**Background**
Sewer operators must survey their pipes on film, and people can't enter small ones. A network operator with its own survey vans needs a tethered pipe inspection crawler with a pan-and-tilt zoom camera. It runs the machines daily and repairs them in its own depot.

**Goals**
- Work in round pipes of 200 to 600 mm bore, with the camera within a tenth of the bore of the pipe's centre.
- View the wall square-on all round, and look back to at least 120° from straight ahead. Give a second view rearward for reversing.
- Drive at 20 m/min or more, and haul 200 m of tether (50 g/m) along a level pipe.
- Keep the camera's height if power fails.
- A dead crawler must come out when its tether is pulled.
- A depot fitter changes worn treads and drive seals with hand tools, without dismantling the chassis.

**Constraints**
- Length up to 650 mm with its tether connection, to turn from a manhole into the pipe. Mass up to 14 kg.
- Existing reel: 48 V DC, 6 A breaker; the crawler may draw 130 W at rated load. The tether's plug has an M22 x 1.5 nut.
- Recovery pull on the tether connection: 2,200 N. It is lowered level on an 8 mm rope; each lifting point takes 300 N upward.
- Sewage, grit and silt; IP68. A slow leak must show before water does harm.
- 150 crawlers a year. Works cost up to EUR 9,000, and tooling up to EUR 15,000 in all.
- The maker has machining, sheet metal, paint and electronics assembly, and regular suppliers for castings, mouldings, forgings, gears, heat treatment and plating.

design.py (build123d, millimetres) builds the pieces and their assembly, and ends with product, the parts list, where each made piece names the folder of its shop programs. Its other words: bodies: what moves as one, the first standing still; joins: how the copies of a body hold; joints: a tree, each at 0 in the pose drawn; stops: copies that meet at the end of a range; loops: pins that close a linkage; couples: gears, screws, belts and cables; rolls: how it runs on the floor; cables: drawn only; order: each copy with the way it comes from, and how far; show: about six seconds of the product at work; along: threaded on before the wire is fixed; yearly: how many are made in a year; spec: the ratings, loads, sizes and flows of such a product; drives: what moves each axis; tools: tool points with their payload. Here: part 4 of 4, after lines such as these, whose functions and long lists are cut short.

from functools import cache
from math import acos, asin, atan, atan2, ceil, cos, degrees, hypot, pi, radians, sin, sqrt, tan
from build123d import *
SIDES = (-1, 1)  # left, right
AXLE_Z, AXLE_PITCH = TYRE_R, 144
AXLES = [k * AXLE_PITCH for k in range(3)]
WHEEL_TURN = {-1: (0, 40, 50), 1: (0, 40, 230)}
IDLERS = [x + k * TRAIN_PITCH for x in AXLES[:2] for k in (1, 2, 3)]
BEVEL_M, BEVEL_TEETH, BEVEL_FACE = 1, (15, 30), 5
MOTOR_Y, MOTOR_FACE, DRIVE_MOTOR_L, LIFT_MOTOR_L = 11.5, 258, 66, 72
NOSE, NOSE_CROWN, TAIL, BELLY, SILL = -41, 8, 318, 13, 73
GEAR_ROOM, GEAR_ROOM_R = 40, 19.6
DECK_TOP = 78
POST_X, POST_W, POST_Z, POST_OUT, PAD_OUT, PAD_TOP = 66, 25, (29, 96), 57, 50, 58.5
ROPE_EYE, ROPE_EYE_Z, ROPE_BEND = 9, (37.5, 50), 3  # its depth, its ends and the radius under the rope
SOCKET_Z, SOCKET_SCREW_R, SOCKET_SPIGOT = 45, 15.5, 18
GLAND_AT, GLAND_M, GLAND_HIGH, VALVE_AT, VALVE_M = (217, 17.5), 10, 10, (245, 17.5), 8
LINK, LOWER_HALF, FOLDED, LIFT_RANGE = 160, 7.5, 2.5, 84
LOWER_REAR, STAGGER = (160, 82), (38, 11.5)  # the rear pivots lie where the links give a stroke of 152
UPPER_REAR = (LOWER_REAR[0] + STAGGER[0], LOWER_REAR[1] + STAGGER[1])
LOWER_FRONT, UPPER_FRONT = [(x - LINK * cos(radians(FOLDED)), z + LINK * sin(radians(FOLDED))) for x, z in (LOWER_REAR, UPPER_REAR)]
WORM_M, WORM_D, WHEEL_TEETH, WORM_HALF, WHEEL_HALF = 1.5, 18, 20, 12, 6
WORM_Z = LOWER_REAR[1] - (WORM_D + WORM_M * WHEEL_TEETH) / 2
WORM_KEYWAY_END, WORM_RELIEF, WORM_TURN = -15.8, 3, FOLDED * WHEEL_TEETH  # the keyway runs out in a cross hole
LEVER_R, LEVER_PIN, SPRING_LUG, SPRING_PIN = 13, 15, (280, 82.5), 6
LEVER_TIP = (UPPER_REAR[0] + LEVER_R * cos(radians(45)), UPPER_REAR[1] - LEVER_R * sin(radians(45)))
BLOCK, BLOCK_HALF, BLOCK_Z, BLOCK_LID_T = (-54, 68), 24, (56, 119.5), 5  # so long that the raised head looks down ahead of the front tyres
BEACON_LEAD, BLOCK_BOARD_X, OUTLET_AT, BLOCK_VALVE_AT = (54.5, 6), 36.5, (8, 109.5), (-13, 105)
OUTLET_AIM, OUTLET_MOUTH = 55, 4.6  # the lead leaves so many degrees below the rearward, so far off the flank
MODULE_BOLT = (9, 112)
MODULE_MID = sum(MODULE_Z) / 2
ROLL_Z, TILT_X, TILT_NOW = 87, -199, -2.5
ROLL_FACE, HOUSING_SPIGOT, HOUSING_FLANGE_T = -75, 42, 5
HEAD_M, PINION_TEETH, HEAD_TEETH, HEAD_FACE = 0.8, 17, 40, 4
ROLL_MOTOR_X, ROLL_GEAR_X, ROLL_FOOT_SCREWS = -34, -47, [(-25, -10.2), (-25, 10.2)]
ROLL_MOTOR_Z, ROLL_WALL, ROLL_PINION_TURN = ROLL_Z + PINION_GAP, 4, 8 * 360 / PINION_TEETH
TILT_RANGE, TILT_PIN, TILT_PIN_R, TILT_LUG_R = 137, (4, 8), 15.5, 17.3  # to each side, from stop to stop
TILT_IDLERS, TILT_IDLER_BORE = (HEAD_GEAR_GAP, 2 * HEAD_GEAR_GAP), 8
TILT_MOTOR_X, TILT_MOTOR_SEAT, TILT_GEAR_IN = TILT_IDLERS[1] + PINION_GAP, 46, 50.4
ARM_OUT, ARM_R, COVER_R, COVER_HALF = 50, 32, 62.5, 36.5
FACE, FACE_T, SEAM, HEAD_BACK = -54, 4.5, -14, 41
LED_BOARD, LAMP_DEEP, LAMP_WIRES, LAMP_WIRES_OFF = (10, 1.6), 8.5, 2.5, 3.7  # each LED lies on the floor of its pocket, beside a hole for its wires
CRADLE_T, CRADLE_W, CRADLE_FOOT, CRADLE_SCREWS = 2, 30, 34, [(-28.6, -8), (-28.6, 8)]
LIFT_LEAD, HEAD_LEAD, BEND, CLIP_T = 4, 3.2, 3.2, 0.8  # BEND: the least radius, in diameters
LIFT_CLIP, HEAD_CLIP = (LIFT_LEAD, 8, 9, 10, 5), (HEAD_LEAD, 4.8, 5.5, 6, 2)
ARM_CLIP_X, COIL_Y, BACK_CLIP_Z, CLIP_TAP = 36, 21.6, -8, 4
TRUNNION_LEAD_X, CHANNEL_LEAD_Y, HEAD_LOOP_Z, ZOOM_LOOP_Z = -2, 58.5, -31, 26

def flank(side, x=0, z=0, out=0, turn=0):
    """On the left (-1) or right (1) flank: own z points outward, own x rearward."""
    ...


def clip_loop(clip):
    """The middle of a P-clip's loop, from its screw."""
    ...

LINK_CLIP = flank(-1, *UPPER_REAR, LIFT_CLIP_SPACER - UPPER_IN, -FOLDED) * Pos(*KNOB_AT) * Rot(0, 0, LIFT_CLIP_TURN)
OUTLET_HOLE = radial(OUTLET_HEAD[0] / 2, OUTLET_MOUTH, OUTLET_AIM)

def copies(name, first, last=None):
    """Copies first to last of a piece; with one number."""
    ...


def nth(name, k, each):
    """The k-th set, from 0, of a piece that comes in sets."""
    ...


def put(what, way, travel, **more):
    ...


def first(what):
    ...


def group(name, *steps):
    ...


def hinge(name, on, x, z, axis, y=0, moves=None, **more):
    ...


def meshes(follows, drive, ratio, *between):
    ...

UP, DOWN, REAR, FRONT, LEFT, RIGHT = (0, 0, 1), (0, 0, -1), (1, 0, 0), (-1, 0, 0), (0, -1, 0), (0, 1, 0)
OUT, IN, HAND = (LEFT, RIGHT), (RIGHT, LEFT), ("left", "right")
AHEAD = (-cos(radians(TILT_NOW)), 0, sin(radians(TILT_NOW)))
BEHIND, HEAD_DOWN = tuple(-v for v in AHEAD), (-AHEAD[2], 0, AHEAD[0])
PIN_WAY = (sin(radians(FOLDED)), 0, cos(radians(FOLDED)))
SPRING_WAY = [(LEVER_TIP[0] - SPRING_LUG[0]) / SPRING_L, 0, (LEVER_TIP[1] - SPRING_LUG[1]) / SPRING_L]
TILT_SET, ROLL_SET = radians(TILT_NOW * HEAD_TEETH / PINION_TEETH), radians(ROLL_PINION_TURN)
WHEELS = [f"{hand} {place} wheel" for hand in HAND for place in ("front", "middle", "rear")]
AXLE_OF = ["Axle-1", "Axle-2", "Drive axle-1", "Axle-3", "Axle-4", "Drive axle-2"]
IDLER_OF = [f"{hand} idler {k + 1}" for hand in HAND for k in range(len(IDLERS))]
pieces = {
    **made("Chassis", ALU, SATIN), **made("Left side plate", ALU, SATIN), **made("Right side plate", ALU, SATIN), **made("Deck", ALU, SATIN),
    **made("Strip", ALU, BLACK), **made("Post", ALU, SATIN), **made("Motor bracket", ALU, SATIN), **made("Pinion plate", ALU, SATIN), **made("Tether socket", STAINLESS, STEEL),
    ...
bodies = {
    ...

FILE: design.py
    "head": [*[f"{n}-1" for n in ("Head shell", "Head back", "Tilt gear", "Tilt stop", "Cradle", "Zoom module", "Head seal", "Lamp board", "Window seal", "Window", "Face plate",
                                  "Trunnion", "Right trunnion", "Brake spring", "Backing washer")], "Lead clip-2", "Lead clip screw-2", *copies("Board spacer", 13, 16),
             *[c for n in ("Trunnion grommet", "Trunnion face seal", "Tilt bearing inner", "Tilt circlip", "Laser", "Laser holder", "Laser seal", "Laser glass") for c in copies(n, 2)],
             *copies("Laser washer", 6), *copies("Laser screw", 6),
             *[c for n in ("Cradle screw", "Head screw", "Lamp board screw", "LED", "Reflector", "Lamp seal", "Lamp glass") for c in copies(n, 4)], *copies("Trunnion screw", 8), *copies("Face screw", 20)],
}

pressed = [
    *[(c, "Chassis-1") for c in copies("Idler pin", 12) + copies("Side plate dowel", 4)],
    *[pair for k in range(6) for plate in [f"{HAND[k // 3].title()} side plate-1"] for pair in (
        (f"Axle seal-{k + 1}", plate), (f"Axle gear-{k + 1}", AXLE_OF[k]), *[(c, AXLE_OF[k]) for c in nth("Axle bearing inner", k, 2)])],
    *zip(copies("Idler bearing outer", 12) + copies("Idler bearing inner", 12) + copies("Tilt idler bush", 2), copies("Idler", 12) + copies("Idler pin", 12) + copies("Tilt idler", 2)),
    *[(c, "Pinion plate-1") for c in copies("Pinion bearing outer", 2)], *zip(copies("Pinion bearing inner", 2), copies("Bevel pinion", 2)), *[(c, "Motor bracket-1") for c in copies("Pinion plate dowel", 2)],
    *[(c, "Deck-1") for c in copies("Shaft bush", 4) + copies("Lift stop pin", 2) + ["Spring pin-1"]],
    *zip(copies("Link bush", 4), copies("Lower link", 2) + copies("Upper link", 2)),
    ("Slip clutch-1", "Worm wheel-1"), ("Slip clutch-1", "Clutch hub-1"), ("Clutch pin-1", "Clutch hub-1"), ("Cross pin-1", "Spring lever-1"), ("Spring pin-2", "Spring lever-1"),
    *[(c, "Worm-1") for c in copies("Worm bearing inner", 2)],
    *[(c, "Roll housing-1") for c in copies("Roll bearing outer", 2) + ["Roll seal-1"]], *[(c, "Roll shaft-1") for c in copies("Roll bearing inner", 2) + ["Slip ring coupling-1"]],
    ("Slip ring rotor-1", "Slip ring coupling-1"), *[(c, "Fork base-1") for c in copies("Arm dowel", 4)], *[(c, "Fork arm-1") for c in copies("Tilt idler pin", 2)],
    *zip(copies("Tilt bearing outer", 2), ("Fork arm-1", "Right fork arm-1")), *zip(copies("Tilt bearing inner", 2), ("Trunnion-1", "Right trunnion-1")),
    ("Tilt stop pin-1", "Right fork arm-1"), ("Lid grommet-1", "Block lid-1"), ("Module grommet-1", "Module housing-1"), ("Trunnion grommet-1", "Head back-1"), *[(c, "Right trunnion-1") for c in copies("Trunnion grommet", 2)],
]
glued = [("Warning plate-1", "Deck-1"), ("Tether insert-1", "Tether socket-1"), ("Rear camera-1", "Module cover-1"), ("Beacon coil-1", "Beacon cover-1"), ("Beacon cover-1", "Block lid-1"),
         *zip(copies("Laser", 2), copies("Laser holder", 2)), *[(c, "Head shell-1") for c in copies("LED", 4)]]  # the LEDs with heat-conducting epoxy

joints = [
    *[hinge(wheel, "chassis", AXLES[k % 3], AXLE_Z, LEFT, SIDES[k // 3] * GEAR_ROOM) for k, wheel in enumerate(WHEELS)],
    *[hinge(idler, "chassis", IDLERS[k % 6], AXLE_Z, LEFT, SIDES[k // 6] * (GEAR_ROOM - 4)) for k, idler in enumerate(IDLER_OF)],
    *[hinge(f"{hand} motor", "chassis", MOTOR_FACE, AXLE_Z, REAR, s * MOTOR_Y) for s, hand in zip(SIDES, HAND)],
    hinge("lift", "chassis", *LOWER_REAR, RIGHT, moves="lower links", range=[0, LIFT_RANGE]),
    hinge("worm", "chassis", LOWER_REAR[0], WORM_Z, REAR),
    hinge("block pivot", "lower links", *LOWER_FRONT, RIGHT, moves="block"),
    hinge("upper pivot", "chassis", *UPPER_REAR, RIGHT, moves="upper links"),
    hinge("gas spring pivot", "chassis", *SPRING_LUG, RIGHT, moves="gas spring"),
    {"name": "gas spring stroke", "type": "slide", "on": "gas spring", "moves": "gas spring rod", "at": [SPRING_LUG[0], 0, SPRING_LUG[1]], "axis": SPRING_WAY},
    hinge("head roll", "block", ROLL_FACE, ROLL_Z, REAR, moves="fork"),
    hinge("roll pinion", "block", ROLL_GEAR_X, ROLL_MOTOR_Z, REAR),
    hinge("tilt", "fork", TILT_X, ROLL_Z, RIGHT, moves="head", range=[s * TILT_RANGE - TILT_NOW for s in SIDES]),
    *[hinge(name, "fork", TILT_X + x, ROLL_Z, RIGHT, -TILT_GEAR_IN) for name, x in zip(("tilt idler 1", "tilt idler 2", "tilt pinion"), (*TILT_IDLERS, TILT_MOTOR_X))],
]


def wheel_train(side):
    """From the rear axle forward, each gear turns the next."""
    wheels = [(WHEELS[3 * side + k], f"Axle gear-{3 * side + k + 1}") for k in range(3)]
    idlers = [(IDLER_OF[6 * side + k], f"Idler-{6 * side + k + 1}") for k in range(6)]
    train = [wheels[0], *idlers[:3], wheels[1], *idlers[3:], wheels[2]][::-1]
    bevel = meshes(f"{HAND[side]} motor", wheels[2][0], -SIDES[side] * BEVEL_TEETH[1] / BEVEL_TEETH[0], f"Bevel pinion-{side + 1}", f"Bevel wheel-{side + 1}")
    return [bevel, *[meshes(b[0], a[0], -1, b[1], a[1]) for a, b in zip(train, train[1:])]]


couples = [
    *wheel_train(0), *wheel_train(1),
    meshes("worm", "lift", WHEEL_TEETH, "Worm-1", "Worm wheel-1"),
    meshes("roll pinion", "head roll", -HEAD_TEETH / PINION_TEETH, "Pinion-1", "Roll gear-1"),
    meshes("tilt idler 1", "tilt", -1, "Tilt idler-1", "Tilt gear-1"),
    meshes("tilt idler 2", "tilt idler 1", -1, "Tilt idler-2", "Tilt idler-1"),
    meshes("tilt pinion", "tilt idler 2", -HEAD_TEETH / PINION_TEETH, "Pinion-2", "Tilt idler-2"),
]


def bearing(name, k):
    return [f"{name} bearing outer-{k}", f"{name} bearing inner-{k}"]


def key_way(k):
    a = radians(WHEEL_TURN[SIDES[k // 3]][k % 3])
    return (cos(a), 0, -SIDES[k // 3] * sin(a))


def gear_side(side):
    """Axles and gears of one side, closed by its side plate. Gear and bearings are pressed onto each axle on the bench, so no force goes through the balls."""
    out, axles, hand = OUT[side], range(3 * side, 3 * side + 3), HAND[side]
    return [
        put(nth("Idler pin", side, 6) + nth("Side plate dowel", side, 2), out, 12),
        *[step for k in axles for step in (
            group(f"axle {k + 1}", first(AXLE_OF[k]), put(f"Gear key-{k + 1}", key_way(k), 8), put(f"Axle gear-{k + 1}", out, 45),
                  put(bearing("Axle", 2 * k + 1), IN[side], 30), put(bearing("Axle", 2 * k + 2), out, 35)),
            put(f"@axle {k + 1}", out, 30))],
        put(f"Bevel key-{side + 1}", UP, 30), {"put": [f"Bevel wheel-{side + 1}"], "path": [[0, -SIDES[side] * 14, 0], [0, 0, 60]]}, put(f"Bevel wheel screw-{side + 1}", UP, 30),
        put(nth("Idler shim", side, 6), out, 10),
        *[step for k in range(6 * side + 1, 6 * side + 7) for step in (group(f"idler {k}", first(f"Idler-{k}"), put(bearing("Idler", k), IN[side], 10)), put(f"@idler {k}", out, 12))],
        group(f"{hand} side plate", first(f"{hand.title()} side plate-1"), put(nth("Axle seal", side, 3), out, 10), put(f"Side plate seal-{side + 1}", IN[side], 8)),
        put(f"@{hand} side plate", out, 45), put(nth("Side plate screw", side, 11), out, 20),
    ]


def lift_side(side):
    out, low, high = OUT[side], side + 1, side + 3
    return [
        group(f"lower link {low}", first(f"Lower link-{low}"), put(f"Link bush-{low}", out, 8)), put(f"@lower link {low}", out, 15),
        put([f"Pivot sleeve-{low}", f"Shaft washer-{low}"], out, 15), put([f"Shaft screw-{low}", f"Pivot screw-{low}"], out, 25),
        put(f"Strip-{low}", out, 15), put(nth("Strip screw", side, 4), UP, 65), put(f"Pivot sleeve-{high}", out, 15),
        group(f"upper link {low}", first(f"Upper link-{low}"), put(f"Link bush-{high}", out, 8), put(f"Knob-{low}", out, 10), put(("Knob screw-1", "Long knob screw-1")[side], out, 22),
              *[put("Clip spacer-1", IN[side], 15), put("Cable clip-1", IN[side], 12)] * side, put(f"Knob nut-{low}", IN[side], 12)),
        put(f"@upper link {low}", out, 15),
        put([f"Shaft washer-{high}", f"Pivot washer-{low}"], out, 10), put([f"Shaft screw-{high}", f"Pivot screw-{high}"], out, 25),
        put(f"Post-{low}", out, 15), put(nth("Post screw", side, 3) + [f"Rope screw-{low}"], out, 15),
    ]


def wheel_steps(k):
    out, n = OUT[k // 3], k + 1
    return [put(f"Wheel key-{n}", key_way(k), 8),
            group(f"wheel {n}", first(f"Rim-{n}"), put(f"Tyre-{n}", out, 35), put(f"Hub disc-{n}", out, 15), put(nth("Hub screw", k, 4), out, 15)),
            put(f"@wheel {n}", out, 30), put(f"Wheel washer-{n}", out, 10), put(f"Wheel screw-{n}", out, 22)]


motor_unit = group(
    "drive motors", first("Motor bracket-1"), put(copies("Pinion plate dowel", 2), REAR, 10),
    *[step for k in range(2) for step in (put([f"Drive motor-{k + 1}", f"Drive motor shaft-{k + 1}"], FRONT, 25), put(nth("Drive motor screw", k, 4), REAR, 15), put(f"Motor key-{k + 1}", OUT[k], 6))],
    group("pinions", first("Pinion plate-1"), *[step for k in (1, 2) for step in (put(bearing("Pinion", k), REAR, 8), put(f"Bevel pinion-{k}", REAR, 10))]),
    put("@pinions", REAR, 15), put(copies("Pinion plate screw", 2), REAR, 20), put("Tether modem-1", UP, 10), put(copies("Modem screw", 2), UP, 10))

deck_unit = group(
    "deck", first("Deck-1"), put(["Gland seal-1", "Valve seal-1"], UP, 6), put(["Cable gland-1", "Fill valve-1"], UP, 10), put("Warning plate-1", UP, 10),
    # The clutch is pressed together on the bench, so no journal passes its ring
    group("worm wheel", first("Clutch hub-1"), put("Slip clutch-1", RIGHT, 22), put("Worm wheel-1", RIGHT, 22)), put("@worm wheel", DOWN, 35), put("Lift shaft-1", LEFT, 80),
    put("Clutch pin-1", [-v for v in PIN_WAY], 30),
    *[step for k in range(2) for step in (put(f"Lift shaft seal-{k + 1}", OUT[k], 20), put([f"Shaft bush-{k + 1}", f"Shaft bush-{k + 3}", f"Lift stop pin-{k + 1}"], OUT[k], 18))],
    group("worm drive", first("Worm carrier-1"), group("worm", first("Worm-1"), put(bearing("Worm", 2), REAR, 12), put(bearing("Worm", 1), FRONT, 12)),
          put("@worm", FRONT, 55), put("Worm shim-1", FRONT, 6),
          group("lift motor", first("Motor adapter-1"), put(["Lift motor-1", "Lift motor shaft-1"], FRONT, 22), put(copies("Lift motor screw", 4), REAR, 12),
                put("Motor key-3", (0, -sin(radians(WORM_TURN)), cos(radians(WORM_TURN))), 6)),
          put("@lift motor", FRONT, 18), put(copies("Adapter screw", 4), FRONT, 15)),
    put("@worm drive", DOWN, 15), put(copies("Carrier screw", 4), DOWN, 40),
    # The gas spring is pinned at full length, with the lever swung forward, and the links then press it together
    group("gas spring", first(["Gas spring tube-1", "Gas spring rod-1"]), put("Spring lever-1", UP, 20), put("Spring pin-2", LEFT, 20)),
    put("@gas spring", UP, 30), put("Upper shaft-1", LEFT, 90), put("Cross pin-1", PIN_WAY, 25), put("Spring pin-1", LEFT, 20))

head_unit = group(
    "head", first("Head back-1"),
    *[step for k in range(2) for step in (
        put(f"Trunnion face seal-{k + 1}", OUT[k], 8), put(("Trunnion-1", "Right trunnion-1")[k], OUT[k], 8), put(nth("Trunnion screw", k, 4), OUT[k], 12))],
    put("Trunnion grommet-1", LEFT, 18), put("Lead clip-2", AHEAD, 55), put("Lead clip screw-2", AHEAD, 55),
    group("zoom", first("Zoom module-1"), put("Cradle-1", HEAD_DOWN, 10), put(copies("Cradle screw", 2), HEAD_DOWN, 10)), put("@zoom", AHEAD, 55), put(copies("Cradle screw", 3, 4), AHEAD, 60),
    group("head front", first("Head shell-1"), put(copies("LED", 4), AHEAD, 12), put(copies("Reflector", 4), AHEAD, 12),
          put(copies("Board spacer", 13, 16) + copies("Laser washer", 6), BEHIND, 35), put("Lamp board-1", BEHIND, 35), put(copies("Lamp board screw", 4), BEHIND, 35),
          *[step for k in (1, 2) for step in (group(f"laser {k}", first(f"Laser holder-{k}"), put(f"Laser-{k}", BEHIND, 12)), put(f"@laser {k}", BEHIND, 35))], put(copies("Laser screw", 6), BEHIND, 35),
          put(copies("Lamp seal", 4) + copies("Laser seal", 2) + ["Window seal-1"], AHEAD, 8), put(copies("Lamp glass", 4) + copies("Laser glass", 2) + ["Window-1"], AHEAD, 8),
          put("Face plate-1", AHEAD, 10), put(copies("Face screw", 20), AHEAD, 12), put("Head seal-1", BEHIND, 8)),
    put("@head front", AHEAD, 40), put(copies("Head screw", 4), BEHIND, 15))

fork_unit = group(
    "fork", first("Fork base-1"), *[put(nth("Arm dowel", k, 2) + [f"Arm seal-{k + 1}"], OUT[k], 10) for k in range(2)],
    group("left arm", first("Fork arm-1"), put("Trunnion seal-1", LEFT, 10), put(bearing("Tilt", 1), LEFT, 10), put(copies("Tilt idler pin", 2), LEFT, 10),
          put(["Head motor-2", "Head motor shaft-2"], RIGHT, 20), put(copies("Head motor screw", 3, 4), LEFT, 12)),
    put("@left arm", LEFT, 60), put(copies("Arm screw", 4), LEFT, 15), head_unit, put("@head", RIGHT, 20),
    group("right arm", first("Right fork arm-1"), put(["Trunnion seal-2", "Tilt stop pin-1"], RIGHT, 10), put(bearing("Tilt", 2), RIGHT, 10)),
    put("@right arm", RIGHT, 20), put(copies("Arm screw", 5, 8), RIGHT, 15),
    *[put(f"{n}-1", LEFT, 12) for n in ("Brake washer", "Tilt gear", "Brake spring", "Backing washer", "Tilt circlip")],
    put("Pinion-2", LEFT, 12), put("Pinion screw-2", (cos(TILT_SET), 0, sin(TILT_SET)), 10),
    *[step for k in (1, 2) for step in (group(f"tilt idler {k}", first(f"Tilt idler-{k}"), put(f"Tilt idler bush-{k}", LEFT, 8)), put(f"@tilt idler {k}", LEFT, 10))],
    put("Tilt stop-1", RIGHT, 10), put("Tilt circlip-2", RIGHT, 5), put(["Trunnion grommet-2", "Lead clip-1"], RIGHT, 18), put("Lead clip screw-1", RIGHT, 10),
    *[step for k in range(2) for step in (put(f"Cover seal-{k + 1}", OUT[k], 12), put(f"Fork cover-{k + 1}", OUT[k], 15), put(nth("Cover screw", k, 6), OUT[k], 15))],
    put("Flange seal-1", REAR, 8))

camera_unit = group(
    "camera", first("Lift block-1"), put(copies("Board spacer", 11, 12), UP, 35), put("Axis board-1", UP, 35), put(copies("Board screw", 11, 12), UP, 40),
    put("Valve seal-2", RIGHT, 6), put("Fill valve-2", RIGHT, 15),
    group("neck", first("Module neck-1"), put("Neck seal-1", FRONT, 6), put("Neck seal-2", REAR, 6)), put("@neck", REAR, 10), put("Module housing-1", REAR, 10), put(copies("Module bolt", 2) + ["Module grommet-1"], REAR, 95),
    put("Module seal-1", REAR, 6), group("rear camera", first("Module cover-1"), put("Rear camera-1", FRONT, 8)), put("@rear camera", REAR, 28), put(copies("Module screw", 4), REAR, 12),
    group("slip ring", first("Roll bracket-1"), put(["Slip ring stator-1", "Slip ring rotor-1"], REAR, 20), put(copies("Slip ring screw", 2), REAR, 20)),
    put("@slip ring", UP, 60), put(copies("Roll bracket screw", 2), UP, 60),
    # A tube through the housing backs the front bearing's inner ring as the shaft goes in; the rear bearing follows under a sleeve that bears on both its rings
    group("roll axle", first("Roll housing-1"), put(bearing("Roll", 1), FRONT, 20), put("Roll seal-1", FRONT, 10), put("Roll shaft-1", FRONT, 48), put(bearing("Roll", 2), REAR, 22),
          put("Roll gear-1", REAR, 12), put("Roll circlip-1", REAR, 6), put("Slip ring coupling-1", REAR, 10), put("Housing seal-1", REAR, 18), put("Roll shaft seal-1", FRONT, 10)),
    put("@roll axle", FRONT, 20), put(copies("Housing screw", 4), FRONT, 15),
    put("Roll flange-1", FRONT, 22), put(copies("Roll shaft screw", 4), FRONT, 15), put(copies("Fork spacer", 2), FRONT, 15), put("Fork board-1", FRONT, 12), put(copies("Fork board screw", 2), FRONT, 18),
    fork_unit, put("@fork", FRONT, 15), put(copies("Flange screw", 4), REAR, 30))

# The outlet hangs on the lift lead. Each lead is plugged to the block's board while the room is open; the lid, with roll motor and beacon, comes last
block_closing = [
    group("outlet", first("Cable outlet-1"), put("Outlet seal-1", LEFT, 8)), put("@outlet", RIGHT, 15), put(copies("Outlet screw", 2), RIGHT, 15),
    put("Block seal-1", UP, 8),
    group("block lid", first("Block lid-1"), put("Lid grommet-1", UP, 8), group("beacon", first("Beacon cover-1"), put("Beacon coil-1", DOWN, 10)), put("@beacon", UP, 10),
          put(["Head motor-1", "Head motor shaft-1"], REAR, 18), put(copies("Head motor screw", 2), FRONT, 12), put("Pinion-1", FRONT, 12), put("Pinion screw-1", (0, -sin(ROLL_SET), cos(ROLL_SET)), 10)),
    put("@block lid", UP, 25), put(copies("Block lid screw", 8), UP, 15)]

order = [
    first("Chassis-1"), *gear_side(0), *gear_side(1),
    put(copies("Board spacer", 10), UP, 55), put(["Main board-1", "Drive board-1"], UP, 55), put(copies("Board screw", 10), UP, 60),
    motor_unit, {"put": ["@drive motors"], "path": [[-4, 0, 0], [0, 0, 60]]}, put(copies("Motor bracket screw", 2), UP, 60),
    group("tether socket", first("Tether socket-1"), put("Tether insert-1", REAR, 30), put("Socket seal-1", FRONT, 8)), put("@tether socket", REAR, 12), put(copies("Socket screw", 4), REAR, 15),
    put("Deck seal-1", UP, 8), deck_unit, put("@deck", UP, 35), put(copies("Deck screw", 12), UP, 15),
    camera_unit, put("@camera", UP, 40), *lift_side(0), *lift_side(1), *block_closing,
    *[step for k in range(6) for step in wheel_steps(k)],
]


def lead(d, *points, finish="black rubber"):
    """A cable through (body, point, direction); a point without a body is on the one before."""
    through, body = [], None
    for p in points:
        body = p[0] if isinstance(p[0], str) else body
        through.append([body, list(p[-2]), list(p[-1])])
    return {"d": d, "finish": finish, "through": through}


def bent(body, r, *corners):
    """The points of a way that runs straight from corner to corner, in the body's own frame, and takes each on the radius r or on the corner's fourth number."""
    ends = [(FRAMES.get(body, Location()) * Pos(*corner[:3])).position for corner in corners]
    ways = [(b - a).normalized() for a, b in zip(ends, ends[1:])]
    points = [(body, ends[0], ways[0])]
    for corner, at, before, after in zip(corners[1:], ends[1:], ways, ways[1:]):
        radius, turn = (*corner, r)[3], radians(before.get_angle(after))
        start, inward, steps = at - before * radius * tan(turn / 2), (after - before * cos(turn)).normalized(), ceil(turn / radians(25))
        for a in (turn * k / steps for k in range(steps + 1)):
            points.append((start + (before * sin(a) + inward * (1 - cos(a))) * radius, before * cos(a) + inward * sin(a)))
    return [*points, (ends[-1], ways[-1])]


def wires(d, colour, body, *corners):
    """A bundle of cores that stays on one body."""
    return lead(d, *bent(body, BEND * d, *corners), finish=f"{colour} rubber")


FRAMES = {"fork": Pos(TILT_X, 0, ROLL_Z), "head": Pos(TILT_X, 0, ROLL_Z) * Rot(0, TILT_NOW, 0)}
IN_LINK_CLIP, IN_OUTLET = Plane(LINK_CLIP * clip_loop(LIFT_CLIP)), Plane(flank(1, *OUTLET_AT, BLOCK_HALF) * OUTLET_HOLE)
ARM_LEAD_Y, BACK_LEAD_X = ARM_OUT + HEAD_CLIP[1] / 2, CRADLE_FOOT - HEAD_CLIP[1] / 2

# Supply: the reel sends 48 V down the tether, through a breaker of 6 A. Its emergency stop opens that supply, and so cuts every drive;
# each board's watchdog also halts its motors when the bus falls silent. With every driver at its limit, no fuse carries over 75 % of its rating.
#   48 V, 2.6 A (4.5 A peak)   tether socket > main board J1 (seven ways; two 3 A contacts a pole), clamped under 60 V > F1 (5 A; 3.2 A peak) > J2 > drive board;
#                              and > F2 (2 A; 1.3 A peak) > converter
#   12 V, 3.5 A (4.7 A peak)   step-down converter of 5 A on the main board > lift driver, modem, and through F3 (3.15 A; 2.33 A peak) to the lift lead,
#                              on two 2 A contacts, cores and slip rings a pole
#   3.3 V, 0.1 A               a step-down converter on each board (5 V on the drive board) > controllers, CAN transceivers, encoders, lasers
# Loads:
#   drive motors, 48 V, 0.8 A (limited to 1.6 A), with Hall encoders: three MOSFET half bridges each, with active hold-off, on the drive board, J2 and J3;
#     above 52 V on the bus they brake into their own windings
#   lift motor, 12 V, 1.3 A (2 A peak), with encoder: DRV8871 on the main board, J3
#   roll and tilt motors, 12 V, 0.3 A (limited to 0.46 A), with encoders: DRV8871 on the axis board in the block and on the fork board, J3
#   lamps (four of 2.5 W, as much as the sealed head sheds; 12 V, 0.95 A): lamp board J10 to J21, fed through slip ring, fork board J2 and right trunnion
#   lasers, 3.3 V: lamp board J2 and J3; Q1 of the fork board switches them, and they are dark unless a measurement is asked for
#   zoom module, 12 V, 0.25 A: lamp board J4; the fork board commands zoom and focus over its serial line
#   rear camera and beacon: J4 and J5 of the axis board, which also picks the front or the rear camera
#   inclination and pressure sensors: on the main board for the chassis, on the fork board for the camera; each housing is filled to 0.5 bar
#   modem: main board J5
# Zero, after a slip or a loss of power: the lift folds onto the floor of its well and the tilt runs against its stop, both at reduced current;
# the roll angle is the difference between the two inclination sensors.
# No axis has an electric brake: the worm locks the lift, the drag brake holds the tilt and the gearhead's friction the roll, and on a slope the drive motors
# and the tether hold the crawler.
# The grommets are slit; where a plug is larger than its hole, its crimped contacts are threaded first and then clicked into the housing. The leads of deck,
# block lid, fork and head have a loop, so that they are plugged before the housing is shut.
cables = [
    # Chassis: tether, drive board, drive motors, lift motor, modem, and the cores of the lift lead
    wires(3, "red", "chassis", (TAIL + 2, 0, SOCKET_Z), (305, 0, SOCKET_Z), (291, -5, 63), (255, -21, 62), (188, -21, 60), (188, -20, 39), (177, -15, 38.5), (167, -3, 40), (161.5, 0, 33.5)),
    wires(3, "grey", "chassis", (148.5, -15.5, 33.5), (153, -15, 37), (162, -13, 34), (172, -4, 37), (175.5, 0, 33.5)),
    *[wires(2.6, "blue", "chassis", (MOTOR_FACE - DRIVE_MOTOR_L, s * 9.5, 44), (184.5, s * 9.5, 41), (184.5, s * 9.5, 32)) for s in SIDES],
    wires(2.6, "blue", "chassis", (66, 3, 47.5), (68, 10, 38), (118, 9, 39), (118, -9, 39), (63, -3, 41), (62, 0, 33.5)),
    wires(2.6, "grey", "chassis", (141.5, 7.5, 31.5), (143, 7, 39), (188, 3, 40), (188, -1, 59), (227, -4, 59)),
    wires(3.2, "grey", "chassis", (149, 16, 32), (153, 15, 38), (188, 19, 37), (188, 19, 64), (198, -14, 64), (222, -15, 62.5), (*GLAND_AT, 62), (*GLAND_AT, SILL)),
    # The lift lead is one length from gland to outlet. The clip on the right upper link parts it into two bows, which keep a radius of 19 or more at every height
    lead(LIFT_LEAD, ("chassis", (*GLAND_AT, SILL), UP), ((*GLAND_AT, DECK_TOP + GLAND_HIGH), UP), ("upper links", (160, 28, 131), (-1, 0.1, 0.1)),
         *[(IN_LINK_CLIP.origin - IN_LINK_CLIP.x_dir * s * LIFT_CLIP[3] / 2, -IN_LINK_CLIP.x_dir) for s in SIDES], ((64, 29, 83), FRONT), ("block", IN_OUTLET.origin, -IN_OUTLET.z_dir)),
    # Lift block: the cores of the lift lead, slip ring, roll motor, rear camera, beacon
    wires(3.2, "grey", "block", (7, BLOCK_HALF + OUTLET_MOUTH, OUTLET_AT[1]), (6, 10.5, OUTLET_AT[1]), (21, 9.5, 106.5), (27, 6.5, 99)),
    wires(2.6, "grey", "block", (-19, 4.5, 90.5), (-14.5, 10.5, 97), (22, 11, 99.5), (32, 10, 101), (41, 10, 106), (46, 6.5, 99)),
    wires(2.4, "blue", "block", (22, 2, 113), (32.5, -11, 117.5), (-25, -10.5, 118), (-25, -11, 102), (24, -9, 102), (28, -7.5, 98.5)),
    wires(1.7, "grey", "block", (38.5, -7.5, 98.5), (41, -8, 102), (55, -6, 101), (54, 0, MODULE_BOLT[1]), (110, 0, MODULE_BOLT[1]), (120, 0, MODULE_MID), (126, 0, MODULE_MID)),
    wires(1.6, "grey", "block", (46.5, -7.5, 98.5), (48, -4.5, 101), (54.5, 5, 99), (55.5, 11, 111.5), (22.5, 11, 106.5), (22, 9, 118), (50.5, 11, 117.5), (BEACON_LEAD[0], 0, 113.5),
          (BEACON_LEAD[0], 0, 125.5), (52.5, 0, 127.5)),

    # Fork: slip ring, tilt motor
    wires(2.6, "grey", "fork", (154, 0, 0), (105, 0, 0), (95, -1, 5), (88.5, -18.5, 14), (82, -14, 29), (84, 2, 22), (90, 0, 16)),
    wires(2.4, "blue", "fork", (85, 10, -3), (85, 22, -3), (84, 18, -26), (84, -18, -27), (84, -18, -9), (86, -4, -12), (91, 0, -13.5)),
    # The head's lead: ten high-flex cores in a jacket. Between the clips in the arm and in the head's back, 260 of it share the tilt, most of that as a flat coil
    # beside the zoom module. Its loop under the module lets the head's front come off by 60
    lead(HEAD_LEAD, *bent("fork", BEND * HEAD_LEAD, (91, 18.5, 0), (83, 22, 5.5), (80.5, 18, 27), (80, -18, 29), (80, -18, 7), (79.5, 17.5, 8), (80.5, 26, 1.5), (92.5, 41, 0), (89.5, 57, 0), (65, ARM_LEAD_Y, 0),
                          (29, ARM_LEAD_Y, 0), (13, CHANNEL_LEAD_Y, 0), (TRUNNION_LEAD_X, CHANNEL_LEAD_Y, 0), (TRUNNION_LEAD_X, 47, 0)),
         *bent("head", BEND * HEAD_LEAD, (TRUNNION_LEAD_X, 33, 0), (TRUNNION_LEAD_X, COIL_Y, 0), (21, COIL_Y, 0, 12), (21, COIL_Y, -25, 12), (-26.5, COIL_Y, -25, 25), (-26.5, COIL_Y, 29, 28), (BACK_LEAD_X, COIL_Y, 29, 28),
               (BACK_LEAD_X, COIL_Y, HEAD_LOOP_Z), (-20, COIL_Y, HEAD_LOOP_Z), (-20, 0.5, HEAD_LOOP_Z), (27, 0.5, HEAD_LOOP_Z), (27, -21, HEAD_LOOP_Z), (-20, -18.5, -26), (-29.5, -18.5, -26)), finish="grey rubber"),
    # Head: the zoom module, whose loop lies on top of it, lamps, lasers
    wires(2.4, "grey", "head", (29, 13, 6), (31.5, 13, 9), (31.5, 13, ZOOM_LOOP_Z), (-22, 13, ZOOM_LOOP_Z), (-22, -3, ZOOM_LOOP_Z), (29, -3, ZOOM_LOOP_Z), (29, -19, ZOOM_LOOP_Z), (-29.5, -18.5, ZOOM_LOOP_Z)),
    *[wires(1.6, "red", "head", (FACE + FACE_T + LAMP_DEEP, b * 29.7, a * 31), (-24, b * 29.7, a * 31), (-24, b * 29.7, a * 18), (-29.5, b * 29.7, a * 18)) for a in SIDES for b in SIDES],
    *[wires(1.6, "red", "head", (-34, 0, s * 36.5), (-31, 0, s * 36.5), (-23, 2, s * 37.5), (-23, 15, s * 37), (-29.5, 16, s * 28)) for s in SIDES],
]

product = {
    "name": "Six-wheel sewer inspection crawler",
    "yearly": 150,
    "pieces": pieces,
    "bodies": bodies,
    "joins": [[*pair, "press"] for pair in pressed] + [[*pair, "glue"] for pair in glued],
    "joints": joints,
    "stops": [{"joint": "lift", "at": LIFT_RANGE, "between": ["Lower link-1", "Lift stop pin-1"]},
              *[{"joint": "tilt", "at": s * TILT_RANGE - TILT_NOW, "between": ["Tilt stop-1", "Tilt stop pin-1"]} for s in SIDES]],
    "loops": [{"between": ["upper links", "block"], "at": [UPPER_FRONT[0], 0, UPPER_FRONT[1]], "axis": RIGHT},
              {"between": ["gas spring rod", "upper links"], "at": [LEVER_TIP[0], 0, LEVER_TIP[1]], "axis": RIGHT}],
    "couples": couples,
    "rolls": {"along": FRONT, "wheels": [[wheel, f"Tyre-{k + 1}"] for k, wheel in enumerate(WHEELS)]},
    "drives": [
        *[{"joint": f"{hand} rear wheel", "by": [f"Drive motor-{k + 1}", f"Drive motor shaft-{k + 1}"], "rated": 2.1, "peak": 4.2, "speed": 545, "brake": False} for k, hand in enumerate(HAND)],
        # 20 mN m x 104 x 0.6 x 20 x 0.4; the worm locks itself, and the clutch sets the peak. The gas spring leaves 3.3 N m at most to hold.
        {"joint": "lift", "by": ["Lift motor-1", "Lift motor shaft-1"], "rated": 10, "peak": 12, "speed": 16, "brake": False},
        # 2.5 mN m x 256 x 0.55 x 40 / 17, less the spur stages
        {"joint": "head roll", "by": ["Head motor-1", "Head motor shaft-1"], "rated": 0.75, "peak": 1.1, "speed": 60, "brake": False},
        {"joint": "tilt", "by": ["Head motor-2", "Head motor shaft-2"], "rated": 0.7, "peak": 1.0, "speed": 45, "brake": False},
    ],
    "tools": [{"on": "Face plate-1", "at": [TILT_X + FACE, 0, ROLL_Z], "payload_kg": 0}],  # the camera is all that it carries
    "cables": cables,
    "order": order,
    "show": [
        {"light": True, "seconds": 0.3},
        {"move": {"roll": 300}, "seconds": 1.5},
        {"move": {"lift": 75}, "seconds": 1.5},
        {"move": {"tilt": 90}, "seconds": 1},
        {"move": {"head roll": 360}, "seconds": 2},
        {"move": {"tilt": 0, "lift": 0}, "seconds": 1.5},
    ],
    "spec": {"grams": 12000, "volts": 48, "watts": 130, "ip": 68,
             "loads": [{"on": "Tether socket-1", "newtons": 2200, "way": REAR}, {"on": "Post-1", "newtons": 300, "way": UP, "at": [POST_X, -PAD_OUT - 2, ROPE_EYE_Z[1]]}]},
}
